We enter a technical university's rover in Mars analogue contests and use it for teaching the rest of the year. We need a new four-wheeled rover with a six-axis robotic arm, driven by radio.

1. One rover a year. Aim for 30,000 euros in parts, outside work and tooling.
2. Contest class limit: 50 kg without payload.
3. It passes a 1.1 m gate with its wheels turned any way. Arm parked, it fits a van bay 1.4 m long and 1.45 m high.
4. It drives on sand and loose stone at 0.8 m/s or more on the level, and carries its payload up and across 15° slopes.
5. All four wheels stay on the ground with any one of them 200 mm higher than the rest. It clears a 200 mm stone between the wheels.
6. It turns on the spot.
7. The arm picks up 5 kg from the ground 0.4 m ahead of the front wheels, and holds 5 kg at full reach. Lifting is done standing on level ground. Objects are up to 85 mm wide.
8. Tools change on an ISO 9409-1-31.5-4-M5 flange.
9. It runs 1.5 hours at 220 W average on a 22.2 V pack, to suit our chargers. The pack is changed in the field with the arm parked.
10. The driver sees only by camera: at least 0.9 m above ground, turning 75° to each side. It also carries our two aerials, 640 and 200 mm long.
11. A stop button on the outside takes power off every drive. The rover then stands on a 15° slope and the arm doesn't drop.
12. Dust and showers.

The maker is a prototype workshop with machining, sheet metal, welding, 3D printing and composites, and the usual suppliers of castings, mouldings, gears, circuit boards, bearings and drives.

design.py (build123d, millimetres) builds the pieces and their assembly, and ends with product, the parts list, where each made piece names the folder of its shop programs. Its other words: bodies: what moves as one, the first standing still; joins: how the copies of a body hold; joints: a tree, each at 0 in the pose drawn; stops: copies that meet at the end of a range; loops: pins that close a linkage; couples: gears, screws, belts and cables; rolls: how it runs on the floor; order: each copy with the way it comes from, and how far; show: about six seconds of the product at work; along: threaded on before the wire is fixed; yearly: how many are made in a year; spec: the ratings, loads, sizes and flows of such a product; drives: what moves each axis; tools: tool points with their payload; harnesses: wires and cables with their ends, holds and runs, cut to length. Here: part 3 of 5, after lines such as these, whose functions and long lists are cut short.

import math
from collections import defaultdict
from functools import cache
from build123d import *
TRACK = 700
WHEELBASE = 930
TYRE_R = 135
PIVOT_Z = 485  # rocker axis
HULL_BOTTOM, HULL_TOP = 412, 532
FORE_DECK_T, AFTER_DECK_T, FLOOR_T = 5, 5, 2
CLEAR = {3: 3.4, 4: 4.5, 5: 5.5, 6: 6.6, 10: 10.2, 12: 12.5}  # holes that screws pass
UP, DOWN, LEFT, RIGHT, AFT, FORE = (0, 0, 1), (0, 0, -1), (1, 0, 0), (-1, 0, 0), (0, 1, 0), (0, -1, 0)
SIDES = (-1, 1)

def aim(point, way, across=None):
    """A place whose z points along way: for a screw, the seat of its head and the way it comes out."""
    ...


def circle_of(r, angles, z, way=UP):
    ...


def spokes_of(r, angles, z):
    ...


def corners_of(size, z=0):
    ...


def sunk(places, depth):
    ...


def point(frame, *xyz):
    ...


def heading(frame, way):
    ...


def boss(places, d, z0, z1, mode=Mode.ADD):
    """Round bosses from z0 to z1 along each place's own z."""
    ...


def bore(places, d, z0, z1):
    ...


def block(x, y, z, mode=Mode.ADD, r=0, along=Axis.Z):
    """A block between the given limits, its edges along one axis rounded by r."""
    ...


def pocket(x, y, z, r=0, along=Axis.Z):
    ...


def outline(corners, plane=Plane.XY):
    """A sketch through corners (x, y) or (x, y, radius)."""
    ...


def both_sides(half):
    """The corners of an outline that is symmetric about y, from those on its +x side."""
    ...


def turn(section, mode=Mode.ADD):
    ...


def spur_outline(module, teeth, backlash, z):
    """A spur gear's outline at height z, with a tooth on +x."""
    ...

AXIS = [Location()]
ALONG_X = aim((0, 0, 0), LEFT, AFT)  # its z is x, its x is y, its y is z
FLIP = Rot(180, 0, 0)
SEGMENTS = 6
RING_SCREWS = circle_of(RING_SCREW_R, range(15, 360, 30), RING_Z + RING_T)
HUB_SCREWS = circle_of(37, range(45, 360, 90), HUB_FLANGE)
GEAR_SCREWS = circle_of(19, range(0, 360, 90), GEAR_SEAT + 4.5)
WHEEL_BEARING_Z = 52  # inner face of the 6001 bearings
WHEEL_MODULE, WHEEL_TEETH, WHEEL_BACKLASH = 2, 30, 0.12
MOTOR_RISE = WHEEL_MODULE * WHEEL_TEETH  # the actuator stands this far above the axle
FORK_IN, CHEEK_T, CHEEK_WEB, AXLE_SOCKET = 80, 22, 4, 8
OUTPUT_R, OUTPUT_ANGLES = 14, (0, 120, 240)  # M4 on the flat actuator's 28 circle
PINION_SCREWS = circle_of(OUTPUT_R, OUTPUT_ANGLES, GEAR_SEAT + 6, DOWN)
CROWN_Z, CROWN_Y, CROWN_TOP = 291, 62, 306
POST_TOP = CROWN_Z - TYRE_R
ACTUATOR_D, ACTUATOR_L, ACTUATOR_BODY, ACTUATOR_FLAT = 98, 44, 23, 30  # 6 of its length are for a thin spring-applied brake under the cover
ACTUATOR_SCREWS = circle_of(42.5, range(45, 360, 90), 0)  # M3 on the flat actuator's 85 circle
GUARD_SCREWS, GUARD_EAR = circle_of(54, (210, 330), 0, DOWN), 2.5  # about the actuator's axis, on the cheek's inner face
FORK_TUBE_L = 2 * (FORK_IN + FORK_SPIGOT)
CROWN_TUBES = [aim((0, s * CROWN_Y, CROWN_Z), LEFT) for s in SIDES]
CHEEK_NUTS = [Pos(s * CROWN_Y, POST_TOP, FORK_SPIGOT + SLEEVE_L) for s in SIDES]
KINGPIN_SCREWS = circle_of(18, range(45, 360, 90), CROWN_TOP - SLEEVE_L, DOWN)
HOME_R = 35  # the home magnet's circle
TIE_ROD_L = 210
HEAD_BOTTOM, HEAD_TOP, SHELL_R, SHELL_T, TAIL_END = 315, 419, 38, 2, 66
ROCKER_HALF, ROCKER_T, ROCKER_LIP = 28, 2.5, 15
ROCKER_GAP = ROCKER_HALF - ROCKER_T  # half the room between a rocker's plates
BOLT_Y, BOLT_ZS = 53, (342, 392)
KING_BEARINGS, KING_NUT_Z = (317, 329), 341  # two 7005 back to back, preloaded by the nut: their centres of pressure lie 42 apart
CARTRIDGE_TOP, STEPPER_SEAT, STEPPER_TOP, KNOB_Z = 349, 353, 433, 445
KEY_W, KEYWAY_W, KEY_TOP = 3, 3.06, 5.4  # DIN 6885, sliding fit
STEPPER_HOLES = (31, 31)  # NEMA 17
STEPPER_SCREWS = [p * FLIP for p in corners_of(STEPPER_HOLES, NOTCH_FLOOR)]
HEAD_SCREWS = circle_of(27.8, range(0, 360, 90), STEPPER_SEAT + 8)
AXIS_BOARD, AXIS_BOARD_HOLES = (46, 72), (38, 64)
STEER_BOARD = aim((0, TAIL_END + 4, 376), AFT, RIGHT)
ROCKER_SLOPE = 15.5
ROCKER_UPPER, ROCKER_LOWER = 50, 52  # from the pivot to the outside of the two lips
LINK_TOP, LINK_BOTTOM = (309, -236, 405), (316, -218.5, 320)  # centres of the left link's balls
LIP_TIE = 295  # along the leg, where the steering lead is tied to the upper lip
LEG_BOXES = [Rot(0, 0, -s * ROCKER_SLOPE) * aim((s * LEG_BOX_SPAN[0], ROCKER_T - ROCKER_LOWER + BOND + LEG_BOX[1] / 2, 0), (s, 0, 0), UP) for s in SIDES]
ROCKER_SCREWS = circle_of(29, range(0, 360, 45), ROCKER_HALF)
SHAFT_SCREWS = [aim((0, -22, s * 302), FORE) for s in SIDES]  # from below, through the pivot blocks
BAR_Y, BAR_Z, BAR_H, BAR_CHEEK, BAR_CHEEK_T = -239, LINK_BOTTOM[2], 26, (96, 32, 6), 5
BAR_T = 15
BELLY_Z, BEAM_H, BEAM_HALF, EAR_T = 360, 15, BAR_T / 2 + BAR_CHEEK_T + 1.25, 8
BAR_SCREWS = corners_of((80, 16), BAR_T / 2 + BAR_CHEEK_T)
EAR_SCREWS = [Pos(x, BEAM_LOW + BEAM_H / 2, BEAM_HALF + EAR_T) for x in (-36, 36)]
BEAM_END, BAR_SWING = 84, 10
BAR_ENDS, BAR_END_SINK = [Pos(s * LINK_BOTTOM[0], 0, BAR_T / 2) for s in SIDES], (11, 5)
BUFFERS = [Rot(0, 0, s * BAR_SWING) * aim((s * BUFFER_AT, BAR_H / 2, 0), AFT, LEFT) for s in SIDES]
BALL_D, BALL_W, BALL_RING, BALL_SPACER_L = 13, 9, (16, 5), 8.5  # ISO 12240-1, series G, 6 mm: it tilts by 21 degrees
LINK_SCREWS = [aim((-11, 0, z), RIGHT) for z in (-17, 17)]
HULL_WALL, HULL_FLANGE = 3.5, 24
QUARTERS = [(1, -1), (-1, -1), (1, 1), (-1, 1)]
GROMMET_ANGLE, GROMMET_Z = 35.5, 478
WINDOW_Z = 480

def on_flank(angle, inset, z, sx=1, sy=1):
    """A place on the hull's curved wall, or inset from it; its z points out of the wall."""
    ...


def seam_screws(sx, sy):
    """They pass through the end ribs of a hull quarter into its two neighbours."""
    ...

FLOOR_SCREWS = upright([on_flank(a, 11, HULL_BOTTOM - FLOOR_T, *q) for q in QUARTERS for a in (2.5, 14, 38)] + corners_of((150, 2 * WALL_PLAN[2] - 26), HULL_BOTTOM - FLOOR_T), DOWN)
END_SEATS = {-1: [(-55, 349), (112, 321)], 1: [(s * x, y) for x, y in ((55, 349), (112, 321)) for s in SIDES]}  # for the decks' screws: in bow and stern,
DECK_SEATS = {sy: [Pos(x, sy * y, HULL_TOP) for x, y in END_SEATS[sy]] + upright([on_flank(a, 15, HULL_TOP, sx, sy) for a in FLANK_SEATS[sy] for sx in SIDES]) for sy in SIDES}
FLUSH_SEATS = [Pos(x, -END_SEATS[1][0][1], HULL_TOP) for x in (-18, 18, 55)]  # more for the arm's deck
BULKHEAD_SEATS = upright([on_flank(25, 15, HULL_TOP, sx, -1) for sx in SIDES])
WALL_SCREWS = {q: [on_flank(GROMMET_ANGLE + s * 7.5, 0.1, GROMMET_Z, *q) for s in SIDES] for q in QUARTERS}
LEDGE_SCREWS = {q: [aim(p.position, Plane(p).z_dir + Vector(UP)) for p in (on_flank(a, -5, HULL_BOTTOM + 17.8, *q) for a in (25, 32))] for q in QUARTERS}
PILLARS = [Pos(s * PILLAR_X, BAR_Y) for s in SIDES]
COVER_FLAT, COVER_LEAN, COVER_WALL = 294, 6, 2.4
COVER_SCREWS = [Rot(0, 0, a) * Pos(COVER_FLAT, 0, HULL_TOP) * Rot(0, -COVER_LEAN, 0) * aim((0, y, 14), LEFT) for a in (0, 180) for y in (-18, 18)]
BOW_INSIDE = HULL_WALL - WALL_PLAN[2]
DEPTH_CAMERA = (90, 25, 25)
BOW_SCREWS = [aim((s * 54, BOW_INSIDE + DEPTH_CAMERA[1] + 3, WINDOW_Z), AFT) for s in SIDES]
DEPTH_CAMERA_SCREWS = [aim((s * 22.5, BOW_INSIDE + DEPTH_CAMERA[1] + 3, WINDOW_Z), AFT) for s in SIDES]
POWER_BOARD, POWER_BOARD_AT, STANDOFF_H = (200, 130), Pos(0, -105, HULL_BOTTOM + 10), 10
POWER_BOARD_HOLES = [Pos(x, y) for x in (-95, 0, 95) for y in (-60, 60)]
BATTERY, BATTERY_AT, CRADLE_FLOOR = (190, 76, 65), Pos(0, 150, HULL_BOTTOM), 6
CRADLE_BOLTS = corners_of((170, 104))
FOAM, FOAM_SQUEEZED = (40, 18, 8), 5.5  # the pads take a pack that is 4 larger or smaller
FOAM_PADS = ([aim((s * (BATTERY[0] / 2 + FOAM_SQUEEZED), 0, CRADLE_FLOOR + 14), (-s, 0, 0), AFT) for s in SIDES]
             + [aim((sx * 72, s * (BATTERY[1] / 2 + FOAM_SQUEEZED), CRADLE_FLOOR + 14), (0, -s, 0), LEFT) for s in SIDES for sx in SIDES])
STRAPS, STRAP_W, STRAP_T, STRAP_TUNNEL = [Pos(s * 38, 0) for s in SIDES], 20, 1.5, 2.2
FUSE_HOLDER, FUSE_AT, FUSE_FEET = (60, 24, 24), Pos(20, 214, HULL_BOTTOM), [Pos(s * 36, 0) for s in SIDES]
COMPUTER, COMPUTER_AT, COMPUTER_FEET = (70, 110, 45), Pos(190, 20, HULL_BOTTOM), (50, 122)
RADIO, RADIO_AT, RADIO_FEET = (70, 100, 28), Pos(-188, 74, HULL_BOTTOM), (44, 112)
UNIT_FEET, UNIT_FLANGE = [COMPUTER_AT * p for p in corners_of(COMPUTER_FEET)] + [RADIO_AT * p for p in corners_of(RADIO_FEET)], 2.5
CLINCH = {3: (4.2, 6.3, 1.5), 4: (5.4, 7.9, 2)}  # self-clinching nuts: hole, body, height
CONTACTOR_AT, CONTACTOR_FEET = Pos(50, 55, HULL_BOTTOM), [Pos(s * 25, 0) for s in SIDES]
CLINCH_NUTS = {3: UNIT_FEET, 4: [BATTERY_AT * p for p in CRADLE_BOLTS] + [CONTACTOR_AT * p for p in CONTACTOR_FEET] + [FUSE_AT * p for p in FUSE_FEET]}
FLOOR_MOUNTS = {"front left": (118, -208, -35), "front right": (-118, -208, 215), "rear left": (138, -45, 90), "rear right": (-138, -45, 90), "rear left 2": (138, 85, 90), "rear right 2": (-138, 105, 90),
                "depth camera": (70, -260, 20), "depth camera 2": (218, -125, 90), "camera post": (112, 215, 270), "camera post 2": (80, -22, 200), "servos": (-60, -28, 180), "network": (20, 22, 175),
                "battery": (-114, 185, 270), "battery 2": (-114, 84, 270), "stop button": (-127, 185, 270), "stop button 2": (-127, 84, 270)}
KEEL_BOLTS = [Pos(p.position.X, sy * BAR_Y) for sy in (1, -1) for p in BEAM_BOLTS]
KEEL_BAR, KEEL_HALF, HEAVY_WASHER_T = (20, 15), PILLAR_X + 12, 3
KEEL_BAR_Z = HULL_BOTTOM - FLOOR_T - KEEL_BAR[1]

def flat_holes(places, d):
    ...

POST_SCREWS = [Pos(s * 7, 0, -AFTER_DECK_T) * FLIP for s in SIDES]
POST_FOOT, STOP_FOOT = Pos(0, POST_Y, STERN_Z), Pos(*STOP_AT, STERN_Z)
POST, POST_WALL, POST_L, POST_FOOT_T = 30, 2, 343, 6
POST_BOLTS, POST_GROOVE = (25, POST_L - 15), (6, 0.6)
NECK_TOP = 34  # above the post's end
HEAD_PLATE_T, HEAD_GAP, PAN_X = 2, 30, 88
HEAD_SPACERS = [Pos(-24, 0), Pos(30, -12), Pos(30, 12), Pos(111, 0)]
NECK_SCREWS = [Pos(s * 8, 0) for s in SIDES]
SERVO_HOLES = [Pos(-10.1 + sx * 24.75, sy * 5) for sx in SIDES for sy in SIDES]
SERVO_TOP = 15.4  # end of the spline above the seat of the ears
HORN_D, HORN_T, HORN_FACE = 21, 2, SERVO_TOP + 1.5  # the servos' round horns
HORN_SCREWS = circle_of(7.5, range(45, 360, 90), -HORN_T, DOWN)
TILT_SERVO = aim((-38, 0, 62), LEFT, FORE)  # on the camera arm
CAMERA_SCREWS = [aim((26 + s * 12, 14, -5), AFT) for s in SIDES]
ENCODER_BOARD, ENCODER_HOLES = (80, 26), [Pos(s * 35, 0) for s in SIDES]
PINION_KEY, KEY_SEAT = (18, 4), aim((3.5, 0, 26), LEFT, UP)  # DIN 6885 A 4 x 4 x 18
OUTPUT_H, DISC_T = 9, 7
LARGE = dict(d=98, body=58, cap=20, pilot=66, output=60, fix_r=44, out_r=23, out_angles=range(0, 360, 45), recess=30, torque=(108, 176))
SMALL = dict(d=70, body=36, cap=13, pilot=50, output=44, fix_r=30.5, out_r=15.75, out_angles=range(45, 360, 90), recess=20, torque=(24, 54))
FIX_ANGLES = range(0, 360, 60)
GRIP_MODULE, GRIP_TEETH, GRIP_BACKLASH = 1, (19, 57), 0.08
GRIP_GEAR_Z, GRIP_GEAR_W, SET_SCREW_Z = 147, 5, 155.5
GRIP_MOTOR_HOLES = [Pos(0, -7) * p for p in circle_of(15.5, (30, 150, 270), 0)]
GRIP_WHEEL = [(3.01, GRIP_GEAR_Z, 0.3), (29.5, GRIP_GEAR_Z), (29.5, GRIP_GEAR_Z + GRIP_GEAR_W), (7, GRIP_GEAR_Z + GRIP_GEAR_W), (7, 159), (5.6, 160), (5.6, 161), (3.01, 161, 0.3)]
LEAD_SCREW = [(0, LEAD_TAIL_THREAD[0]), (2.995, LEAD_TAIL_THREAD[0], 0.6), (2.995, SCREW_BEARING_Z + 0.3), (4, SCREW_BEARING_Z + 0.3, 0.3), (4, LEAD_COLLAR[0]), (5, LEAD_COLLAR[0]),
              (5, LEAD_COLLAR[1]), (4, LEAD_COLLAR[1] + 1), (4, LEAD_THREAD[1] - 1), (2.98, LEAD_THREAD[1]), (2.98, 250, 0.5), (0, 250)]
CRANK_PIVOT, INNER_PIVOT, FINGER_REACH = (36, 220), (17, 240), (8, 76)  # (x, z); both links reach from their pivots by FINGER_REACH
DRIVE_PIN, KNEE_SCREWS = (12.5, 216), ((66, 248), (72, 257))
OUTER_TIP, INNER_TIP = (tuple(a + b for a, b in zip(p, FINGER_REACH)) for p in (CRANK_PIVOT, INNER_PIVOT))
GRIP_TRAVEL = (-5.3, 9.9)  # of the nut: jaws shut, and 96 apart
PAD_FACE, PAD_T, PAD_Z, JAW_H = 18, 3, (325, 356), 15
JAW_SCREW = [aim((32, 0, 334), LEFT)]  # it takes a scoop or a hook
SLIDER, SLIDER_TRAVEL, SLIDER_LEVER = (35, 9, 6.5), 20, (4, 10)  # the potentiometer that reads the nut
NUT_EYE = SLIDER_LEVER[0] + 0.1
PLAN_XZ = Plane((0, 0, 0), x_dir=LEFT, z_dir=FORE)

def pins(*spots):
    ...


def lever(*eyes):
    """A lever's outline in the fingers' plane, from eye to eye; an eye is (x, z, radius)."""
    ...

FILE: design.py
@cache
def make_gripper_gear():
    with BuildPart() as gear:
        turn(GRIP_WHEEL)
        extrude(spur_outline(GRIP_MODULE, GRIP_TEETH[1], GRIP_BACKLASH, GRIP_GEAR_Z), amount=20, mode=Mode.INTERSECT)
        bore(spokes_of(0, [180], SET_SCREW_Z), 3, 0, 8)
    return gear.part


@cache
def make_lead_screw():  # M8, with an M6 tail
    with BuildPart() as screw:
        turn(LEAD_SCREW)
    return screw.part


@cache
def make_lead_nut():
    z = DRIVE_PIN[1]
    with BuildPart() as nut:
        with BuildSketch(PLAN_XZ):
            with Locations((0, z)):
                RectangleRounded(35, 14, 1.5)
            with Locations(*[(s * 18, z) for s in SIDES]):
                SlotOverall(20, 4.1, mode=Mode.SUBTRACT)
        extrude(amount=6, both=True)
        bore(AXIS, 8, z - 10, z + 10)
        bore(pins((0, z)), NUT_EYE, -7, 0)
    return nut.part


@cache
def make_finger_crank():
    with BuildPart() as crank:
        extrude(lever((*DRIVE_PIN, 5), (*CRANK_PIVOT, 9), (*KNEE_SCREWS[0], 7), (*KNEE_SCREWS[1], 5)), amount=12.5, both=True)
        pocket((0, 23), (-6.3, 6.3), (200, 240))  # fork for the nut
        bore(pins(DRIVE_PIN), 4.1, -13, 13)
        bore(pins(CRANK_PIVOT), 5.2, -13, 13)
        bore(pins(*KNEE_SCREWS), 4.2, -13, 13)
    return crank.part


@cache
def make_outer_link():
    tip, knee = (p.position for p in pins(OUTER_TIP, KNEE_SCREWS[1]))
    fork = outline([(-17, -10), (10, -10), (10, 10), (0, 10), (0, 6.9), (-17, 6.9)], Plane(tip, x_dir=tip - knee, z_dir=AFT))  # for the jaw; the outer face stays shut
    with BuildPart() as link:
        extrude(lever((*KNEE_SCREWS[0], 9), (*KNEE_SCREWS[1], 8.5), (*OUTER_TIP, 8.4)), amount=17.5, both=True)
        extrude(lever((*CRANK_PIVOT, 14), (*KNEE_SCREWS[0], 7.4), (*KNEE_SCREWS[1], 5.3)), amount=12.55, both=True, mode=Mode.SUBTRACT)
        extrude(fork, amount=7.3, both=True, mode=Mode.SUBTRACT)
        bore(pins(OUTER_TIP), 5.1, -18, 18)
        bore(pins(*KNEE_SCREWS), 4.2, -18, 18)
    return link.part


@cache
def make_inner_link():
    with BuildPart() as link:
        extrude(lever((*INNER_PIVOT, 5.5), (*INNER_TIP, 5.5)), amount=12.5, both=True)
        pocket((0, 50), (-7.3, 7.3), (INNER_TIP[1] - 24, 340))  # fork for the jaw
        bore(pins(INNER_PIVOT), 5.2, -13, 13)
        bore(pins(INNER_TIP), 5.1, -13, 13)
    return link.part


@cache
def make_jaw():
    back = PAD_FACE + PAD_T
    with BuildPart() as jaw:
        extrude(outline([(back, PAD_Z[0] - 1), (back + 16, PAD_Z[0] - 1), (back + 16, PAD_Z[0] + 7), (back + 6, PAD_Z[1]), (back, PAD_Z[1])], PLAN_XZ), amount=JAW_H, both=True)
        fillet(jaw.edges().filter_by(Axis.X).group_by(Axis.Z)[-1], 6)
        extrude(lever((*OUTER_TIP, 6.5), (*INNER_TIP, 6)), amount=7, both=True)
        extrude(outline([(back + 1, PAD_Z[0]), (back + 1, INNER_TIP[1]), OUTER_TIP, (OUTER_TIP[0] + 5, OUTER_TIP[1] + 3), (back + 15, PAD_Z[0])], PLAN_XZ), amount=7, both=True)
        bore(pins(OUTER_TIP, INNER_TIP), 5.2, -8, 8)
        bore(JAW_SCREW, 6.4, 0, 6)
        bore(JAW_SCREW, 2.3, -12, 0)
    return jaw.part


PAD_GROOVES = range(PAD_Z[0] + 4, PAD_Z[1] - 4, 5)


@cache
def make_jaw_pad():
    with BuildPart() as pad:
        block((PAD_FACE, PAD_FACE + PAD_T), (-JAW_H, JAW_H), PAD_Z, r=6, along=Axis.X)
        for z in PAD_GROOVES:
            pocket((PAD_FACE, PAD_FACE + PAD_T), (4 - JAW_H, JAW_H - 4), (z + 0.3, z + 2.7), 1, Axis.X)
    return pad.part


# ---------------------------------------------------------------- boards, bare
BOARD_T = 1.6
AXIS_SOCKETS = {"J1": (15, 2), "J2": (3, -7), "J3": (-7, 30), "J4": (7, 30)}
ENCODER_SOCKET, ENCODER_NETS = (19, 8.5), ["+3V3", "GND", "SCK", "MISO", "MOSI", "CS"]
STOP_NETS = ["STOP", "ARMED", "LATCH", "ENABLE"]  # the stop button's two contacts: one before the relay's coil, one behind it
BRANCHES = {"rear right": "J10", "front right": "J11", "arm": "J12", "base": "J13", "front left": "J14", "rear left": "J15"}
POWER_SOCKETS = {"J1": (-30, 51), "J2": (45, 51), "J3": (21, 7.5), "J4": (35, 7.5), "J5": (-8, 13), "J6": (-22, 13), "J7": (-86, 20), "J8": (-80, 52), "J9": (-66, 52),
                 **{ref: (x, -53) for ref, x in zip(BRANCHES.values(), (-75, -47, -19, 19, 47, 75))}}


def rail_of(branch):
    return "V_" + branch.upper().replace(" ", "_")


def bare_board(size, holes):
    with BuildPart() as board:
        with BuildSketch():
            Rectangle(*size)
            flat_holes(holes, 3.2)
        extrude(amount=BOARD_T)
    return board.part


@cache
def make_power_board():
    return bare_board(POWER_BOARD, POWER_BOARD_HOLES)


@cache
def make_axis_board():
    return bare_board(AXIS_BOARD, corners_of(AXIS_BOARD_HOLES))


@cache
def make_encoder_board():
    return bare_board(ENCODER_BOARD, ENCODER_HOLES)


# ---------------------------------------------------------------- standard parts
PITCH = {3: 0.5, 4: 0.7, 5: 0.8, 6: 1, 8: 1.25, 10: 1.5, 12: 1.75, 22: 1.5, 25: 1.5}
WASHER_T = 1.6  # ISO 7089, M6
ACROSS_FLATS = {3: 5.5, 4: 7, 5: 8, 6: 10, 10: 16, 12: 18}


def hexagon(across, z0, z1, mode=Mode.ADD):
    with BuildSketch(Plane.XY.offset(z0)) as sketch:
        RegularPolygon(across / 2, 6, major_radius=False)
    extrude(sketch.sketch, amount=z1 - z0, mode=mode)


@cache
def make_cap_screw(d, length):  # ISO 4762
    head = {3: 5.5, 4: 7, 5: 8.5, 6: 10}[d] / 2
    with BuildPart() as screw:
        turn([(0, -length), (d / 2, -length), (d / 2, 0), (head, 0), (head, d, d / 10), (0, d)])
        hexagon(0.8 * d, 0.45 * d, d, Mode.SUBTRACT)
    return screw.part


@cache
def make_button_screw(d, length):  # ISO 7380
    head, high = {3: 5.7, 4: 7.6, 5: 9.5, 6: 10.5}[d] / 2, 0.55 * d
    with BuildPart() as screw:
        turn([(0, -length), (d / 2, -length), (d / 2, 0), (head, 0), (head, 0.15 * high), (0.9 * head, 0.4 * high), (0.42 * head, high), (0, high)])
        hexagon(0.6 * d, 0.3 * high, high, Mode.SUBTRACT)
    return screw.part


@cache
def make_countersunk_screw(d, length):  # ISO 10642
    with BuildPart() as screw:
        turn([(0, -length), (d / 2, -length), (d / 2, -0.62 * d), (1.12 * d, 0), (0, 0)])
        hexagon(0.6 * d, -0.45 * d, 0, Mode.SUBTRACT)
    return screw.part


@cache
def make_tapping_screw(d, length):
    with BuildPart() as screw:
        turn([(0, -length), (0.1 * d, -length), (d / 2, 0.8 * d - length), (d / 2, 0), (0.95 * d, 0), (0.95 * d, 0.48 * d), (0.63 * d, 0.83 * d), (0, 0.83 * d)])
        hexagon(0.7 * d, 0.4 * d, d, Mode.SUBTRACT)
    return screw.part


@cache
def make_hex_bolt(d, length):  # ISO 4017
    with BuildPart() as bolt:
        hexagon(ACROSS_FLATS[d], 0, 0.63 * d)
        boss(AXIS, d, -length, 0)
    return bolt.part


@cache
def make_set_screw(d, length):  # ISO 4026
    with BuildPart() as screw:
        turn([(0, -length), (d / 2, -length, 0.35), (d / 2, 0), (0, 0)])
        hexagon(d / 2, -length / 2, 0, Mode.SUBTRACT)
    return screw.part


@cache
def make_shoulder_screw(length):
    with BuildPart() as screw:
        turn([(0, -length - 7), (2, -length - 7), (2, -length), (2.49, -length), (2.49, 0), (4.5, 0), (4.5, 3, 0.5), (0, 3)])
        hexagon(3, 1, 3, Mode.SUBTRACT)
    return screw.part


@cache
def make_lock_nut(d):  # ISO 10511
    body, high = {3: (2.4, 4), 4: (3.2, 5), 5: (4.7, 6.2), 6: (5.2, 7), 10: (8.4, 11.4), 12: (10.8, 14.4)}[d]
    with BuildPart() as nut:
        hexagon(ACROSS_FLATS[d], 0, body)
        boss(AXIS, 0.9 * ACROSS_FLATS[d], body, high)
        bore(AXIS, d, 0, high)
    return nut.part


@cache
def make_clinch_nut(d):
    hole, body, high = CLINCH[d]
    with BuildPart() as nut:
        turn([(d / 2, -0.9), (hole / 2, -0.9), (hole / 2, 0), (body / 2, 0), (body / 2, high), (d / 2, high)])
    return nut.part


@cache
def make_round(outside, inside, z0, z1):
    """Rods, pins, washers, inserts and magnets."""
    with BuildPart() as ring:
        turn([(inside / 2, z0), (outside / 2, z0), (outside / 2, z1), (inside / 2, z1)])
    return ring.part


BEARINGS = {"6001": (12, 17.1, 28, 8), "6005": (25, 32, 47, 12), "7005": (25, 33, 47, 12), "30-8": (8, 11.6, 22, 11), "6810": (50, 55.2, 65, 7)}  # bore, inner ring, outside, width


@cache
def make_bearing_ring(code, outer):
    d, land, outside, width = BEARINGS[code]
    with BuildPart() as ring:
        if outer:  # with its balls and sunken seals
            lip = outside / 2 - (land - d) / 2
            turn([(land / 2 + 0.1, 0.4), (lip, 0.4), (lip, 0), (outside / 2, 0, 0.3), (outside / 2, width, 0.3), (lip, width), (lip, width - 0.4), (land / 2 + 0.1, width - 0.4)])
        else:
            turn([(d / 2, 0, 0.3), (land / 2, 0), (land / 2, width), (d / 2, width, 0.3)])
    return ring.part


@cache
def make_bearing_nut():  # DIN 981, KM5
    with BuildPart() as nut:
        turn([(12.5, 0), (16, 0), (19, 1.7), (19, 7), (12.5, 7)])
        with PolarLocations(19, 4):
            Box(4, 5, 20, mode=Mode.SUBTRACT)
    return nut.part


@cache
def make_parallel_key():  # DIN 6885 A
    with BuildPart() as key:
        with BuildSketch():
            SlotOverall(*PINION_KEY)
        extrude(amount=PINION_KEY[1])
    return key.part


@cache
def make_bar_bush():
    with BuildPart() as bush:
        turn([(7.5, -11), (8.52, -11, 0.3), (8.52, 0), (11.5, 0), (11.5, 1), (7.5, 1, 0.4)])
    return bush.part


@cache
def make_ball_ring():
    with BuildPart() as ring:
        turn([(0, -BALL_RING[1] / 2), (BALL_RING[0] / 2, -BALL_RING[1] / 2, 0.4), (BALL_RING[0] / 2, BALL_RING[1] / 2, 0.4), (0, BALL_RING[1] / 2)])
        Sphere(BALL_D / 2 + 0.04, mode=Mode.SUBTRACT)
    return ring.part


@cache
def make_ball():
    with BuildPart() as ball:
        Sphere(BALL_D / 2)
        Box(20, 20, BALL_W, mode=Mode.INTERSECT)
        bore(AXIS, 6.05, -8, 8)
    return ball.part


@cache
def make_standoff(length):
    with BuildPart() as standoff:
        hexagon(5.5, 0, length)
        bore(AXIS, 3, 0, length)
    return standoff.part


@cache
def make_grommet(panel, cable):
    """For a 16 mm hole; the panel lies below z = 0."""
    with BuildPart() as grommet:
        turn([(cable / 2, -panel - 2.5, 2), (9.2, -panel - 2.5, 1.2), (9.2, -panel), (8, -panel), (8, 0), (12, 0), (12, 2.5, 1), (cable / 2, 2.5, 2)])
    return grommet.part


CLIP_D, CLIP_REACH, CLIP_T = 6, 12, 1.2
MOUNT_H = 4.5


@cache
def make_tie_mount():
    """The cable runs along x."""
    with BuildPart() as mount:
        block((-9.5, 9.5), (-5, 5), (0, 1), r=1.5)
        block((-4, 4), (-2.5, 2.5), (0, MOUNT_H))
        pocket((-2.5, 2.5), (-3, 3), (1, MOUNT_H - 1.3))
    return mount.part


@cache
def make_cable_clip(d=CLIP_D):
    """A P-clip about its screw; the cable runs along y."""
    loop = [aim((-CLIP_REACH, 0, d / 2 + CLIP_T), AFT)]
    with BuildPart() as clip:
        block((-CLIP_REACH, 6), (-5, 5), (0, 2 * CLIP_T))
        boss(loop, d + 2 * CLIP_T, -5, 5)
        bore(loop, d, -5, 5)
        bore(AXIS, 5.3, 0, 5)
    return clip.part


# ---------------------------------------------------------------- bought units (each about its mounting face, the output toward +z)
XT30_SOCKETS = [aim((s * 6.5, ACTUATOR_FLAT, 6 - ACTUATOR_L), AFT, LEFT) for s in SIDES]


@cache
def make_flat_actuator():
    with BuildPart() as case:
        turn([(0, -ACTUATOR_L), (37, -ACTUATOR_L, 2), (37, -ACTUATOR_BODY), (0, -ACTUATOR_BODY)])  # driver cover
        pocket((-40, 40), (ACTUATOR_FLAT, 40), (-ACTUATOR_L, -ACTUATOR_BODY))
        pocket((-22, 22), (-12, 12), (-ACTUATOR_L, 0.5 - ACTUATOR_L), 3)
        turn([(0, -ACTUATOR_BODY), (ACTUATOR_D / 2, -ACTUATOR_BODY, 1), (ACTUATOR_D / 2, 0, 0.6), (18.55, 0), (18.55, -8.05), (0, -8.05)])
        bore(ACTUATOR_SCREWS, 3, -7, 0)
        bore(circle_of(44, range(0, 360, 60), -ACTUATOR_BODY) + circle_of(32, (0, 180, 240, 300), -ACTUATOR_L), 4.5, 0, 1)  # its own sunk screws
        with Locations(*sunk(XT30_SOCKETS, 3)):
            Box(10.14, 5.14, 6, mode=Mode.SUBTRACT)
    return case.part


@cache
def make_flat_actuator_output():
    with BuildPart() as output:
        turn([(0, -8), (18.5, -8), (18.5, 1), (5.98, 1), (5.98, 3.5, 0.5), (0, 3.5)])
        bore(circle_of(OUTPUT_R, OUTPUT_ANGLES, 1), 4, -7, 0)
    return output.part


@cache
def make_xt30_plug():  # male and female are drawn alike
    with BuildPart() as plug:
        block((-5.1, 5.1), (-2.6, 2.6), (-6, 16), r=1)
        for s in SIDES:
            pocket((-3, 3), (s * 2.1, s * 3), (4, 10))
    return plug.part


@cache
def make_steering_motor():  # NEMA 17
    length = STEPPER_TOP - STEPPER_SEAT
    with BuildPart() as motor:
        for z0, z1, corner in ((0, 36, 4), (36, length - 10, 6), (length - 10, length, 4)):  # gearbox, stack, end bell
            with BuildSketch(Plane.XY.offset(-z0)) as face:
                Rectangle(42.3, 42.3)
                chamfer(face.vertices(), corner)
            extrude(amount=z0 - z1)
        boss(AXIS, 22, 0, 2)
        bore(AXIS, 8.05, -28.05, 2)
        bore(AXIS, 5.05, -length, 0)
        bore(AXIS, 22, -66.05, -39.95)
        bore(corners_of(STEPPER_HOLES), 3, -7, 0)
        bore(corners_of(STEPPER_HOLES, -length), 5.5, 0, 1.5)
    return motor.part


@cache
def make_steering_output():
    with BuildPart() as shaft:
        turn([(0, -20), (3.99, -20), (3.99, 2.1), (6, 2.1), (6, 4.9), (3.99, 4.9), (3.99, 20, 0.5), (0, 20)])
        block((0, KEY_TOP - 0.2), (0.02 - KEY_W / 2, KEY_W / 2 - 0.02), (5, 19))
    return shaft.part


@cache
def make_steering_rotor():
    end = STEPPER_SEAT - KNOB_Z - 6
    with BuildPart() as rotor:
        boss(AXIS, 5, end, -21)
        boss(AXIS, 7.98, -28, -20.2)  # sun
        boss(AXIS, 21.6, -66, -40)
        pocket((2, 3), (-3, 3), (end, end + 6))
    return rotor.part


def joint_sockets(size):
    """Supply and bus, in and out, in the flat of a joint actuator's driver cap."""
    return [aim((s * 7, 4, -size["body"] - 6.5), AFT, LEFT) for s in SIDES]


def joint_actuator(size):
    r, back = size["d"] / 2, -size["body"] - size["cap"]
    with BuildPart() as case:
        turn([(0, back), (r - 8, back, 1), (r - 8, -size["body"]), (r, -size["body"], 1), (r, 0, 0.5), (size["pilot"] / 2, 0), (size["pilot"] / 2, 4, 0.5),
              (size["output"] / 2 + 0.05, 4), (size["output"] / 2 + 0.05, -12.05), (0, -12.05)])
        pocket((-r, r), (4, r), (back, -size["body"]))
        bore(circle_of(size["fix_r"], FIX_ANGLES, 0), 4, -9, 0)
    return case.part


def joint_output(size):
    with BuildPart() as output:
        turn([(0, -12), (size["output"] / 2, -12), (size["output"] / 2, OUTPUT_H, 0.4), (size["recess"] / 2, OUTPUT_H, 0.5), (size["recess"] / 2, OUTPUT_H - 4), (0, OUTPUT_H - 4)])
        bore(circle_of(size["out_r"], size["out_angles"], OUTPUT_H), 5, -11, 0)
    return output.part


@cache
def make_large_actuator():
    return joint_actuator(LARGE)


@cache
def make_large_actuator_output():
    return joint_output(LARGE)


@cache
def make_small_actuator():
    return joint_actuator(SMALL)


@cache
def make_small_actuator_output():
    with BuildPart() as output:
        add(joint_output(SMALL))
        bore([Pos(SMALL["out_r"], 0)], 5.01, OUTPUT_H - 6, OUTPUT_H)  # for the tool's locating pin
    return output.part


@cache
def make_gripper_motor():
    centre = [Pos(0, -7)]
    with BuildPart() as motor:
        boss(centre, 37, -22, 0)
        boss(centre, 34.5, -52.8, -22)
        chamfer(motor.edges().sort_by(Axis.Z)[0], 1)
        boss(centre, 10, -56, -52)
        boss(AXIS, 12, 0, 6)
        bore(AXIS, 6.05, -10.05, 6)
        bore(GRIP_MOTOR_HOLES, 3, -3, 0)
        for s in SIDES:
            block((s * 12.75, s * 13.25), (-8.4, -5.6), (-58.8, -52))  # solder tabs
    return motor.part


@cache
def make_gripper_motor_shaft():
    with BuildPart() as shaft:
        turn([(0, -10), (3, -10), (3, 21, 0.4), (0, 21)])
        pocket((2.5, 4), (-3, 3), (9, 21))
    return shaft.part


@cache
def make_slide_potentiometer():
    with BuildPart() as case:
        Box(*SLIDER, align=(Align.CENTER, Align.CENTER, Align.MAX))
        Box(SLIDER_TRAVEL + SLIDER_LEVER[0], SLIDER_LEVER[0] + 0.1, 6.1, mode=Mode.SUBTRACT)
    return case.part


@cache
def make_slide_potentiometer_lever():
    d, high = SLIDER_LEVER
    with BuildPart() as lever_:
        boss([Pos(-sum(GRIP_TRAVEL) / 2, 0)], d, -3, high)
    return lever_.part


@cache
def make_servo():
    with BuildPart() as case:
        block((-30.3, 10.1), (-10, 10), (-26.7, 10), r=1.5)
        block((-37.35, 17.15), (-9, 9), (0, 2.5), r=1.5)
        boss(AXIS, 13, 10, 11.6)
        bore(AXIS, 5.95, 3.95, 12)
        bore(SERVO_HOLES, 3.6, 0, 3)
    return case.part


@cache
def make_servo_spline():
    with BuildPart() as spline:
        boss(AXIS, 5.9, 4, SERVO_TOP)
        bore(AXIS, 3, SERVO_TOP - 7, SERVO_TOP)
    return spline.part


@cache
def make_servo_horn():  # its 25 teeth and the spline's are drawn plain
    floor = SERVO_TOP - HORN_FACE
    with BuildPart() as horn:
        turn([(1.6, 0), (1.6, floor), (2.95, floor), (2.95, floor - 3), (4.5, floor - 3), (4.5, -HORN_T), (HORN_D / 2, -HORN_T), (HORN_D / 2, 0)])
        bore(HORN_SCREWS, 2.4, -HORN_T, 0)
    return horn.part


@cache
def make_mast_camera():
    """In the frame of its case."""
    lens = [aim((26, -13, -5), FORE)]
    with BuildPart() as camera:
        block((6, 46), (-13, 11), (-25, 15), r=2, along=Axis.Y)
        boss(lens, 18, 0, 10)
        bore(lens, 13, 8.5, 10)
        bore(CAMERA_SCREWS, 3, -9, 0)
    return camera.part


@cache
def make_depth_camera():
    """In the rover's frame."""
    wide, deep, high = DEPTH_CAMERA
    with BuildPart() as camera:
        block((-wide / 2, wide / 2), (BOW_INSIDE + 0.3, BOW_INSIDE + deep), (WINDOW_Z - high / 2, WINDOW_Z + high / 2), r=12, along=Axis.Y)
        bore([aim((x, BOW_INSIDE, WINDOW_Z), AFT) for x in (-32, -17, 12, 32)], 9, 0, 1.3)
        bore(DEPTH_CAMERA_SCREWS, 3, -9, 0)
    return camera.part


BATTERY_SOCKET = aim((-70, BATTERY[1] / 2 + 2, 45), AFT, LEFT)


@cache
def make_battery():
    with BuildPart() as battery:
        block((-BATTERY[0] / 2, BATTERY[0] / 2), (-BATTERY[1] / 2, BATTERY[1] / 2), (CRADLE_FLOOR, CRADLE_FLOOR + BATTERY[2]), r=4, along=Axis.X)
        with Locations(BATTERY_SOCKET * Pos(0, 0, -2)):  # XT90 socket, drawn solid
            Box(23, 12, 4)
    return battery.part


@cache
def make_foam_pad():
    with BuildPart() as pad:
        Box(*FOAM, align=(Align.CENTER, Align.CENTER, Align.MIN))
    return pad.part


@cache
def make_battery_strap():  # drawn as a closed loop
    wide, top = BATTERY[1] / 2, CRADLE_FLOOR + BATTERY[2]
    with BuildPart() as strap:
        for t, mode in ((STRAP_T, Mode.ADD), (0, Mode.SUBTRACT)):
            extrude(outline(both_sides([(wide + t, STRAP_TUNNEL - t), (wide + t, top + t, 4 + t)]), Plane.YZ), amount=STRAP_W / 2, both=True, mode=mode)
    return strap.part


@cache
def make_main_fuse():  # its two clamps and the fuse lie under a clip-on lid; drawn as one solid
    long, wide, high = FUSE_HOLDER
    with BuildPart() as holder:
        with BuildSketch():
            SlotOverall(84, 14)
        extrude(amount=4)
        block((-long / 2, long / 2), (-wide / 2, wide / 2), (0, high), r=3, along=Axis.X)
        bore(FUSE_FEET, CLEAR[4], 0, 4)
    return holder.part


def cased_unit(size, feet, fins):
    with BuildPart() as unit:
        block((-size[0] / 2, size[0] / 2), (-size[1] / 2, size[1] / 2), (0, size[2]), r=4)
        for x in fins:
            pocket((x - 2, x + 2), (-size[1], size[1]), (size[2] - 10, size[2]))
        block((-feet[0] / 2 - 5, feet[0] / 2 + 5), (-feet[1] / 2 - 4.5, feet[1] / 2 + 4.5), (0, UNIT_FLANGE), r=3)
        bore(corners_of(feet), CLEAR[3], 0, UNIT_FLANGE)
    return unit.part


@cache
def make_computer():
    return cased_unit(COMPUTER, COMPUTER_FEET, range(-28, 29, 7))


@cache
def make_radio():
    return cased_unit(RADIO, RADIO_FEET, ())


CONTACTOR_STUDS, ISOLATOR_STUDS = [Pos(s * 10, 0, 46) for s in SIDES], [Pos(s * 11, 0, -36) * FLIP for s in SIDES]
STUD_L, TERMINAL_T = 10, 1


@cache
def make_contactor():
    with BuildPart() as contactor:
        with BuildSketch():
            SlotOverall(62, 14)
        extrude(amount=4)
        boss(AXIS, 40, 0, 46)
        boss(CONTACTOR_STUDS, 5, 0, STUD_L)
        bore(CONTACTOR_FEET, CLEAR[4], 0, 4)
    return contactor.part


@cache
def make_stop_button():  # its head pushes in and latches; drawn as one solid
    with BuildPart() as button:
        revolve(outline([(0, -18), (8, -18), (8, -13), (11, -13), (11, 0), (14.75, 0), (14.75, 11), (9, 11), (9, 20), (20, 20, 1.5), (20, 39, 9), (0, 39)], Plane.XZ), Axis.Z)
    return button.part


@cache
def make_stop_contacts():
    with BuildPart() as contacts:
        block((-14.75, 14.75), (-14.75, 14.75), (-19, -13), r=2)
        block((-10, 10), (-19, 19), (-47, -19))
        bore(AXIS, 15.94, -18, -13)
    return contacts.part


@cache
def make_isolator():  # its key turns; drawn as one solid
    with BuildPart() as switch:
        turn([(0, -36), (20, -36, 2), (20, -AFTER_DECK_T), (11, -AFTER_DECK_T), (11, 14), (0, 14)])
        block((-10, 10), (-3, 3), (14, 32), r=2)
        boss(ISOLATOR_STUDS, 5, 0, STUD_L)
    return switch.part


@cache
def make_aerial(length):
    with BuildPart() as aerial:
        turn([(0, -15), (8, -15, 0.5), (8, 0), (10, 0), (10, 25), (8, 30), (8, length, 2), (0, length)])
    return aerial.part


# ---------------------------------------------------------------- putting it together
PLACES, BODIES, JOINS = defaultdict(list), defaultdict(list, hull=[]), []
JOINTS, COUPLES, LOOPS, STOPS, DRIVES, TYRES = [], [], [], [], [], []
NAMED, MOUNTS = {}, {}  # the copies that the wiring refers to

class Bench:
    """A sub-assembly: its frame, the body that it moves with, and its steps in order."""

    def __init__(self, name, frame, body):
        self.name, self.frame, self.body, self.steps = name, frame, body, []

    def copy(self, piece, place, body=None):
        PLACES[piece].append(self.frame * place)
        name = f"{piece}-{len(PLACES[piece])}"
        BODIES[body or self.body].append(name)
        return name

    def step(self, copies, frame, way, travel):
        moves = {"path": [heading(frame, w) for w in way]} if isinstance(way, list) else {"from": heading(frame, way), "travel": travel}
        self.steps.append({"put": copies, **(moves if any("put" in s for s in self.steps) else {})})

    def put(self, piece, places=AXIS, way=UP, travel=60, join=None, body=None):
        """Copies of a piece, each coming in along way in its own frame; join is (other copy, kind)."""
        names, last = [], None
        for place in places:
            names.append(self.copy(piece, place, body))
            came = heading(self.frame * place, way[0] if isinstance(way, list) else way)
            if came == last:
                self.steps[-1]["put"].append(names[-1])
            else:
                self.step(names[-1:], self.frame * place, way, travel)
            last = came
        JOINS.extend([name, *join] for name in names if join)
        return names[0] if len(names) == 1 else names

    def unit(self, parts, place=Location(), way=UP, travel=60):
        """The parts (piece, body, turn) of one bought unit."""
        names = [self.copy(piece, place * Rot(0, 0, sum(turned)), body) for piece, body, *turned in parts]
        self.step(names, self.frame * place, way, travel)
        return names

    def bearing(self, code, place, outer, inner, way=UP, travel=60, join=None):
        rings = self.unit([(f"Bearing {code} outer", outer), (f"Bearing {code} inner", inner)], place, way, travel)
        JOINS.extend([[rings[0], *join]] if join else [])
        return rings

    def lock(self, screw, places, **how):
        return self.put(screw + ", thread lock", places, **how)

    def bolt(self, screw, places, grip):
        """Screws with lock nuts behind so much material."""
        self.put(screw, places, travel=grip + 20)
        self.put("Lock nut " + screw.split(",")[0].split()[-1].split("x")[0], [p * FLIP for p in sunk(places, grip)], travel=15)

    def mount(self, name, place, on):
        """A tie mount at a place in the rover's frame."""
        MOUNTS[name] = self.put("Tie mount", [self.frame.inverse() * place], travel=40, join=(on, "glue")), place

    def aside(self, name, place=Location(), body=None):
        return Bench(f"{self.name}: {name}" if self.name else name, self.frame * place, body or self.body)

    def fit(self, group, way=UP, travel=100):
        self.steps.append({"group": group.name, "steps": group.steps})
        self.step(["@" + group.name], group.frame, way, travel)


def joint(name, on, moves, frame, axis=UP, kind="hinge", **more):
    JOINTS.append({"name": name, "type": kind, "on": on, "moves": moves, "at": point(frame), "axis": heading(frame, axis), **more})


def couple(follows, driver, ratio, between, **more):
    COUPLES.append({"follows": follows, "drive": driver, "ratio": ratio, "between": between, **more})


def drive(name, by, rated, peak, speed, brake=False):
    DRIVES.append({"joint": name, "by": by, "rated": rated, "peak": peak, "speed": speed, "brake": brake})


CORNERS = {(1, -1): "front left", (-1, -1): "front right", (1, 1): "rear left", (-1, 1): "rear right"}
FLANKS = {1: "left", -1: "right"}
WHEEL_TURNS = {"front left": 29, "front right": 44, "rear left": 26, "rear right": 46}
HALF_TURN, TURN_OVER = Rot(0, 0, 180), Rot(0, 180, 0)
BOTH_FACES = [Location(), TURN_OVER]


def head_frame(sx, sy):
    return Pos(sx * TRACK / 2, sy * WHEELBASE / 2) * Rot(0, 0, 90 + sy * 90)


def axle_frame(sx, sy):
    """Its z points inboard, its y up."""
    return Pos(sx * TRACK / 2, sy * WHEELBASE / 2, TYRE_R) * Rot(0, 0, 90 + sx * 90) * ALONG_X


WHEEL_DRIVE = Pos(0, MOTOR_RISE, FORK_IN + CHEEK_WEB) * TURN_OVER


def build_wheel(corner, frame):
    wheel, fork = f"{corner} wheel", f"{corner} fork"
    b = Bench(wheel, frame, wheel)
    b.put("Rim")
    TYRES.append([f"{corner} drive", *b.put("Tyre segment", [Rot(0, 0, k * 360 / SEGMENTS) for k in range(SEGMENTS)], LEFT)])
    gears = []
    for face, side in zip(BOTH_FACES, ("inner", "outer")):
        b.put("Bead ring", [face])
        b.put("Tapping screw 3.5x16", [face * p for p in RING_SCREWS])
        if side == "outer":
            b.put("Axle", [face], travel=200, body=fork)
        hub = b.aside(f"{side} hub", face)
        hub.bearing("6001", Pos(0, 0, WHEEL_BEARING_Z), wheel, fork, DOWN, join=(hub.put("Wheel hub"), "press"))
        b.fit(hub)
        b.put("Tapping screw 3.5x13", [face * p for p in HUB_SCREWS])
        gears.append(b.put("Wheel gear", [face]))
        b.lock("Cap screw M4x12", [face * p for p in GEAR_SCREWS])
    return b, gears[0]


def sleeved_cheek(b):
    cheek = b.put("Fork cheek", [Pos(0, 0, FORK_IN)])
    b.put("Fork sleeve", sunk(CHEEK_NUTS, -FORK_IN), join=(cheek, "glue"))
    return cheek


def build_corner(sx, sy):
    corner, rocker = CORNERS[sx, sy], f"{FLANKS[sx]} rocker"
    fork, pinion, rotor = (f"{corner} {part}" for part in ("fork", "pinion", "steering rotor"))
    b = Bench(f"{corner} corner", head_frame(sx, sy), rocker)
    b.put("Bearing cartridge")
    for z in KING_BEARINGS:
        b.bearing("7005", Pos(0, 0, z), rocker, fork)
    b.put("Kingpin", way=DOWN, body=fork)
    b.lock("Bearing nut", [Pos(0, 0, KING_NUT_Z)], body=fork)
    motor = b.aside("motor")
    motor.put("Motor plate")
    case, shaft, core = motor.unit([("Steering motor", rocker), ("Steering output", fork), ("Steering rotor", rotor)], Pos(0, 0, STEPPER_SEAT) * FLIP, DOWN)
    motor.lock("Countersunk screw M3x10", STEPPER_SCREWS)
    b.fit(motor)
    head = b.put("Steering block", travel=150)
    b.lock("Cap screw M4x20", HEAD_SCREWS, travel=120)
    b.put("Hand wheel", [Pos(0, 0, KNOB_Z)], join=(core, "glue"), body=rotor)
    sensor = b.put("Home sensor", [Pos(0, HOME_R + 2.5, HEAD_BOTTOM)], DOWN, join=(head, "glue"))
    board = b.put("Axis board", [STEER_BOARD])
    b.put("Tapping screw 2.9x9.5", [STEER_BOARD * p for p in corners_of(AXIS_BOARD_HOLES, BOARD_T)])
    crown = b.aside("crown", body=fork)
    bonded = crown.put("Fork crown"), "glue"
    crown.put("Magnet", [Pos(0, HOME_R, HEAD_BOTTOM - 4)], join=bonded)
    crown.put("Fork sleeve", KINGPIN_SCREWS, join=bonded)
    crown.put("Fork tube", sunk(CROWN_TUBES, FORK_TUBE_L / 2), travel=FORK_TUBE_L + 20, join=bonded)
    b.fit(crown, DOWN)
    b.lock("Cap screw M5x20", KINGPIN_SCREWS, body=fork)
    joint(f"{corner} steer", rocker, fork, b.frame * Pos(0, 0, HEAD_BOTTOM), range=[-90, 90])
    joint(f"{corner} steering motor", rocker, rotor, b.frame * Pos(0, 0, STEPPER_TOP))
    couple(f"{corner} steering motor", f"{corner} steer", 50, [core, shaft], unit=True)
    drive(f"{corner} steer", [case, shaft], 10, 20, 90)

    b.frame, b.body = axle_frame(sx, sy), fork
    mesh = 180 / WHEEL_TEETH - WHEEL_TURNS[corner]
    at = Pos(0, MOTOR_RISE) * Rot(0, 0, mesh)
    side = b.aside("driving cheek")
    cheek = sleeved_cheek(side)
    actuator = side.unit([("Flat actuator", fork), ("Flat actuator output", pinion, 180 - mesh)], WHEEL_DRIVE, DOWN)
    side.lock("Cap screw M3x10", [WHEEL_DRIVE * p for p in sunk(ACTUATOR_SCREWS, -CHEEK_WEB)])
    small = side.put("Wheel pinion", [at], DOWN, body=pinion)
    side.lock("Cap screw M4x12", [at * p for p in PINION_SCREWS], body=pinion)
    side.put("Wheel gear guard", way=DOWN)
    side.put("Tapping screw 2.9x9.5", [Pos(0, MOTOR_RISE, FORK_IN) * p for p in sunk(GUARD_SCREWS, -GUARD_EAR)])
    plugs = side.put("XT30 plug", [WHEEL_DRIVE * p for p in XT30_SOCKETS], join=(actuator[0], "press"))
    b.fit(side)
    wheel, gear = build_wheel(corner, b.frame * Rot(0, 0, WHEEL_TURNS[corner]))
    b.fit(wheel, DOWN, 200)
    idle = b.aside("idle cheek", TURN_OVER)
    sleeved_cheek(idle)
    b.fit(idle)
    b.put("Tie rod", [Pos(s * CROWN_Y, POST_TOP, TIE_ROD_L / 2) for s in SIDES], travel=TIE_ROD_L + 20)
    for face in BOTH_FACES:
        b.put("Lock nut M5", [face * p for p in sunk(CHEEK_NUTS, -FORK_IN)])
        b.put("Washer M6", [face * Pos(0, 0, FORK_IN + CHEEK_T)])
        b.lock("Button screw M6x25", [face * Pos(0, 0, FORK_IN + CHEEK_T + WASHER_T)])
    joint(f"{corner} drive", fork, wheel.body, b.frame, (0, 0, -sx))
    joint(f"{corner} wheel motor", fork, pinion, b.frame * WHEEL_DRIVE, (0, 0, sx))
    couple(f"{corner} wheel motor", f"{corner} drive", -1, [small, gear])
    drive(f"{corner} drive", actuator, 8.7, 17.5, 425, brake=True)  # after the spur pair; without power the four brakes hold 265 N, a slope of 27 degrees
    NAMED[corner] = dict(motor=case, head=head, sensor=sensor, board=board, cheek=cheek, actuator=actuator[0], plugs=plugs)
    return b


def build_rocker(sx):
    body = f"{FLANKS[sx]} rocker"
    b = Bench(body, Pos(sx * TRACK / 2, 0, PIVOT_Z) * Rot(0, 0, 90 - sx * 90) * ALONG_X, body)  # its z points outboard
    frame = b.frame
    b.put("Rocker hub")
    b.put("Rocker spacer")
    plates = []
    for face in BOTH_FACES:
        b.bearing("6005", face * Pos(0, 0, -ROCKER_GAP), body, "hull", DOWN)
        if plates:
            boxes = b.put("Leg box", LEG_BOXES, LEFT)
        plates.append(b.put("Rocker plate", [face * Pos(0, 0, -ROCKER_HALF)], DOWN))
        b.lock("Button screw M5x12", [face * FLIP * p for p in ROCKER_SCREWS])
    JOINS.extend([box, plate, "glue"] for box in boxes for plate in plates)
    for sy in SIDES:
        corner = build_corner(sx, sy)
        corner.frame = b.frame = head_frame(sx, sy)
        b.fit(corner, FORE, 200)
        b.put("Steering shell", [Pos(0, 0, (HEAD_BOTTOM + HEAD_TOP) / 2) * face for face in BOTH_FACES], LEFT)
        low, high = (aim((sx * sy * (ROCKER_HALF + SHELL_T), BOLT_Y, z), (sx * sy, 0, 0), UP) for z in BOLT_ZS)
        NAMED[CORNERS[sx, sy]]["clip"] = b.put("Cable clip", [high])
        across = 2 * (ROCKER_HALF + SHELL_T)
        for place, clip in ((high, 2 * CLIP_T), (low, 0)):
            b.bolt("Cap screw M5x80", [place * Pos(0, 0, -across) * FLIP], across + clip)
        b.mount(CORNERS[sx, sy] + " lip", Pos(sx * (TRACK / 2 - ROCKER_HALF + 10), 0, PIVOT_Z) * Rot(-sy * ROCKER_SLOPE, 0, 0) * aim((0, sy * LIP_TIE, ROCKER_UPPER), UP, (0, sy, 0)), plates[0])
    b.frame = frame
    joint(body, "hull", body, frame, (0, 0, sx))  # its link and the bar's buffers end its swing at 13.5 degrees each way
    return b


BAR = aim((0, BAR_Y, BAR_Z), FORE, LEFT)


def build_differential():
    b = Bench("differential", BAR, "hull")
    beam = b.put("Clevis beam")
    buffers = b.put("Buffer", BUFFERS, DOWN, join=(beam, "glue"))
    b.put("Clevis ear", BOTH_FACES)
    b.bolt("Cap screw M5x50, black", EAR_SCREWS, 2 * (BEAM_HALF + EAR_T))
    lever_ = b.aside("bar", body="bar")
    bar = lever_.put("Differential bar")
    lever_.put("Bar cheek", BOTH_FACES)
    lever_.put("Bar bush", [face * Pos(0, 0, BAR_T / 2 + BAR_CHEEK_T) for face in BOTH_FACES], join=(bar, "press"))
    lever_.bolt("Cap screw M4x30", BAR_SCREWS, BAR_T + 2 * BAR_CHEEK_T)
    lever_.put("Pivot sleeve", body="hull")
    b.fit(lever_, FORE)
    b.bolt("Hex bolt M10x55", [Pos(0, 0, BEAM_HALF + EAR_T)], 2 * (BEAM_HALF + EAR_T))
    joint("differential", "hull", "bar", BAR, range=[-BAR_SWING, BAR_SWING], holds_by="load")  # the ground under the wheels sets it
    STOPS.extend({"joint": "differential", "at": s * BAR_SWING, "between": [bar, buffer]} for s, buffer in zip(SIDES, buffers))
    return b


def fit_link(rover, sx):
    link, rocker = f"{FLANKS[sx]} link", f"{FLANKS[sx]} rocker"
    top, bottom = (Pos(sx * x, y, z) for x, y, z in (LINK_TOP, LINK_BOTTOM))
    upper, lower = top * aim((0, 0, 0), (-sx, 0, 0), UP), bottom * aim((0, 0, 0), AFT, UP)  # z: away from what carries the ball
    seat = BALL_W / 2 + BALL_SPACER_L
    b = rover.aside(link, body=link)
    arm = b.put(link.capitalize(), [top])
    for place, body, way in ((upper, rocker, UP), (lower, "bar", DOWN)):
        JOINS.append([b.unit([("Ball ring", link), ("Ball", body)], place, way)[0], arm, "glue"])
    rover.put("Button screw M6x45, black", [lower * Pos(0, 0, BAR_END_SINK[1] - seat - BAR_T) * FLIP], body="bar")
    rover.put("Ball spacer", sunk([lower], seat), body="bar")
    rover.fit(b, AFT, 60)
    rover.put("Ball spacer", sunk([lower * FLIP], seat), DOWN, body="bar")
    rover.put("Lock nut M6", [lower * Pos(0, 0, seat)], body="bar")
    rover.put("Ball spacer", sunk([upper], seat), (0, sx, 0), body=rocker)
    rover.put("Button screw M6x30", [upper * Pos(0, 0, BALL_W / 2)], travel=40, body=rocker)
    rover.put("Lock nut M6", [upper * Pos(0, 0, -seat - ROCKER_T) * FLIP], [(0, 0, 22), (120, 0, 0)], body=rocker)
    cover = top * Rot(0, 0, 90 - sx * 90)
    rover.put("Link cover", [cover], RIGHT, 20, body=link)
    rover.put("Tapping screw 2.9x16", [cover * p for p in LINK_SCREWS], travel=25, body=link)
    joint(link, rocker, link, upper, kind="ball", range=[-20, 20])
    LOOPS.append({"between": [link, "bar"], "type": "ball", "at": point(lower), "axis": AFT})


def build_hull():
    b = Bench("hull", Location(), "hull")
    b.put("Cross shaft", [Pos(0, 0, PIVOT_Z) * ALONG_X])
    for turned in (Location(), HALF_TURN):
        pivot = b.put("Pivot block", [turned], LEFT, 150)
        b.put("Insert M4x6", [turned * p for p in sunk(COVER_SCREWS[:2], COVER_WALL)], join=(pivot, "press"))
    b.lock("Cap screw M5x16", [Pos(0, 0, PIVOT_Z) * ALONG_X * p for p in SHAFT_SCREWS])
    walls = {}
    for sx, sy in QUARTERS:
        walls[sx, sy] = b.put("Hull quarter A" if sx == sy else "Hull quarter B", [Rot(0, 0, 90 - sx * 90)], travel=160)
        NAMED[sx, sy] = b.put("Thick grommet", [on_flank(GROMMET_ANGLE, -1, GROMMET_Z, sx, sy)])
        b.put("Tapping screw 2.9x9.5", LEDGE_SCREWS[sx, sy])
    walls[-1], walls[1] = b.put("Bow section", way=FORE), b.put("Stern section", way=AFT)
    for q in QUARTERS:
        b.put("Tapping screw 4.2x19", seam_screws(*q), [(0, 0, 25), (50, 0, 0)])
        b.put("Countersunk screw M4x10, black", WALL_SCREWS[q])
        b.put("Lock nut M4", [aim(p.position, -Plane(p).z_dir, UP) for p in sunk(WALL_SCREWS[q], HULL_WALL)], [(0, 0, 50), (100, 0, 0)])
    for sy, seats in DECK_SEATS.items():
        for k, seat in enumerate(seats):
            b.put("Insert M5x7", [seat], join=(walls[sy] if k < len(END_SEATS[sy]) else walls[SIDES[k % 2], sy], "press"))
    b.put("Insert M5x7", FLUSH_SEATS, join=(walls[-1], "press"))
    for sx, seat in zip(SIDES, BULKHEAD_SEATS):
        b.put("Insert M5x7", [seat], join=(walls[sx, -1], "press"))
    eye = b.aside("depth camera")
    eye.put("Depth camera")
    eye.put("Camera strap", way=AFT)
    eye.put("Button screw M3x8", DEPTH_CAMERA_SCREWS)
    b.fit(eye, AFT)
    b.put("Tapping screw 3.5x13", BOW_SCREWS)
    floor = b.aside("floor")
    floor.put("Floor plate")
    for d, places in CLINCH_NUTS.items():
        floor.put(f"Clinch nut M{d}", [p * FLIP for p in sunk(places, FLOOR_T)], join=("Floor plate-1", "press"))
    b.fit(floor, DOWN)
    b.put("Tapping screw 4.2x19", FLOOR_SCREWS)
    for name, (x, y, turned) in FLOOR_MOUNTS.items():
        b.mount(name, Pos(x, y, HULL_BOTTOM) * Rot(0, 0, turned), "Floor plate-1")
    b.put("Keel block", [HALF_TURN], DOWN)
    b.bolt("Cap screw M5x20", [HALF_TURN * p * Pos(0, 0, HULL_BOTTOM - FLOOR_T - 8) * FLIP for p in PILLARS], FLOOR_T + 8)
    b.put("Keel bar", [Pos(-KEEL_HALF, BAR_Y, KEEL_BAR_Z + KEEL_BAR[1] / 2) * ALONG_X], FORE)
    b.put("Deck pillar", [p * Pos(0, 0, HULL_BOTTOM) for p in PILLARS], travel=140)
    b.lock("Cap screw M5x30", [p * Pos(0, 0, KEEL_BAR_Z) * FLIP for p in PILLARS])
    posts = sunk([POWER_BOARD_AT * p for p in POWER_BOARD_HOLES], STANDOFF_H)
    b.put("Computer", [COMPUTER_AT], [(0, 0, 5), (-40, -110, 0), (0, 0, 150)])
    b.put("Radio", [RADIO_AT], [(0, 0, 5), (100, 30, 0), (0, 0, 150)])
    b.lock("Button screw M3x6", sunk(UNIT_FEET, -UNIT_FLANGE), travel=140)
    b.put("Standoff 10", posts, travel=140)
    b.lock("Button screw M3x6", [p * FLIP for p in sunk(posts, FLOOR_T)])
    b.put("Power board", [POWER_BOARD_AT], travel=140)
    b.lock("Button screw M3x6", sunk(posts, -STANDOFF_H - BOARD_T), travel=140)
    b.put("Contactor", [CONTACTOR_AT], travel=140)
    b.lock("Cap screw M4x10", [CONTACTOR_AT * p for p in sunk(CONTACTOR_FEET, -4)], travel=140)
    b.put("Lock nut M5", [CONTACTOR_AT * p for p in sunk(CONTACTOR_STUDS, -TERMINAL_T)], travel=100)
    b.put("Main fuse", [FUSE_AT], travel=140)
    cradle = b.put("Battery cradle", [BATTERY_AT], travel=140)
    b.lock("Cap screw M4x10", sunk([FUSE_AT * p for p in FUSE_FEET] + [BATTERY_AT * p for p in CRADLE_BOLTS], -4), travel=140)
    b.put("Foam pad", [BATTERY_AT * p for p in FOAM_PADS], travel=20, join=(cradle, "glue"))
    battery = b.put("Battery", [BATTERY_AT], travel=140)
    straps = [b.copy("Battery strap", BATTERY_AT * p) for p in STRAPS]
    b.steps.append({"put": straps, "in_place": "tied"})
    JOINS.extend([strap, other, "tie"] for strap in straps for other in (battery, cradle))
    b.put("Heavy washer", [p * Pos(0, 0, HULL_BOTTOM) for p in KEEL_BOLTS[:2]], travel=140)
    b.put("Keel post", KEEL_BOLTS[:2], DOWN)
    b.put("Belly pan", way=DOWN)
    b.fit(build_differential(), FORE)
    b.lock("Cap screw M6x65", [p * Pos(0, 0, HULL_BOTTOM + HEAVY_WASHER_T) for p in KEEL_BOLTS[:2]], travel=200)
    b.put("Washer M6", [p * Pos(0, 0, BELLY_Z) * FLIP for p in KEEL_BOLTS[2:]])
    b.bolt("Cap screw M6x65", [p * Pos(0, 0, BELLY_Z - WASHER_T) * FLIP for p in KEEL_BOLTS[2:]], HULL_BOTTOM - BELLY_Z + WASHER_T)
    return b


CAMERA_HEAD = POST_FOOT * Pos(0, 0, POST_FOOT_T + POST_L + NECK_TOP)
PAN_SERVO = Pos(PAN_X, 0, HEAD_GAP + 2 * HEAD_PLATE_T)
CAMERA_ARM = PAN_SERVO * Pos(0, 0, HORN_FACE)
CAMERA_CASE = CAMERA_ARM * Pos((TILT_SERVO * Pos(0, 0, HORN_FACE)).position)


def fit_on_horn(b, piece, place, horn):
    """A piece is screwed to a horn, and the horn to its servo's spline."""
    group = b.aside(piece.lower(), place * horn)
    group.put(piece, [horn.inverse()])
    group.put("Servo horn", way=DOWN)
    group.put("Tapping screw 2.2x6.5", HORN_SCREWS)
    b.fit(group)
    b.lock("Button screw M3x6", [place * horn])


def build_camera_post():
    b = Bench("camera post", POST_FOOT, "hull")
    b.put("Insert M4x8", sunk(POST_SCREWS, AFTER_DECK_T), join=(b.put("Post foot"), "press"))
    b.put("Camera post", [Pos(0, 0, POST_FOOT_T)])
    b.put("Post neck", [Pos(0, 0, POST_FOOT_T + POST_L)])
    b.bolt("Button screw M4x40", [aim((0, -POST / 2, POST_FOOT_T + z), FORE) for z in POST_BOLTS], POST)
    b.frame = CAMERA_HEAD
    b.put("Head plate")
    b.put("Tapping screw 3.5x13", sunk(NECK_SCREWS, -HEAD_PLATE_T))
    b.put("Standoff 30", sunk(HEAD_SPACERS, -HEAD_PLATE_T))
    b.put("Button screw M3x8", [p * FLIP for p in HEAD_SPACERS], travel=15)
    b.put("Head plate", [Pos(0, 0, HEAD_PLATE_T + HEAD_GAP)])
    b.put("Button screw M3x8", sunk(HEAD_SPACERS, -HEAD_GAP - 2 * HEAD_PLATE_T))
    pan = b.unit([("Servo", "hull"), ("Servo spline", "camera arm")], PAN_SERVO)
    b.bolt("Button screw M3x10", [PAN_SERVO * p for p in sunk(SERVO_HOLES, -2.5)], 2.5 + HEAD_PLATE_T)
    b.body = "camera arm"
    fit_on_horn(b, "Camera arm", CAMERA_ARM, Location())
    tilt = b.unit([("Servo", "camera arm"), ("Servo spline", "camera")], CAMERA_ARM * TILT_SERVO)
    b.put("Tapping screw 2.9x9.5", [CAMERA_ARM * TILT_SERVO * p for p in sunk(SERVO_HOLES, -2.5)])
    b.body = "camera"
    fit_on_horn(b, "Camera case", CAMERA_CASE, ALONG_X)
    b.put("Mast camera", [CAMERA_CASE], FORE)
    b.put("Button screw M3x8", [CAMERA_CASE * p for p in CAMERA_SCREWS])
    joint("camera pan", "hull", "camera arm", CAMERA_HEAD * CAMERA_ARM, range=[-90, 90])
    joint("camera tilt", "camera arm", "camera", CAMERA_HEAD * CAMERA_CASE, LEFT, range=[-30, 60])
    drive("camera pan", pan, 0.7, 2, 300)
    drive("camera tilt", tilt, 0.7, 2, 300)
    return b
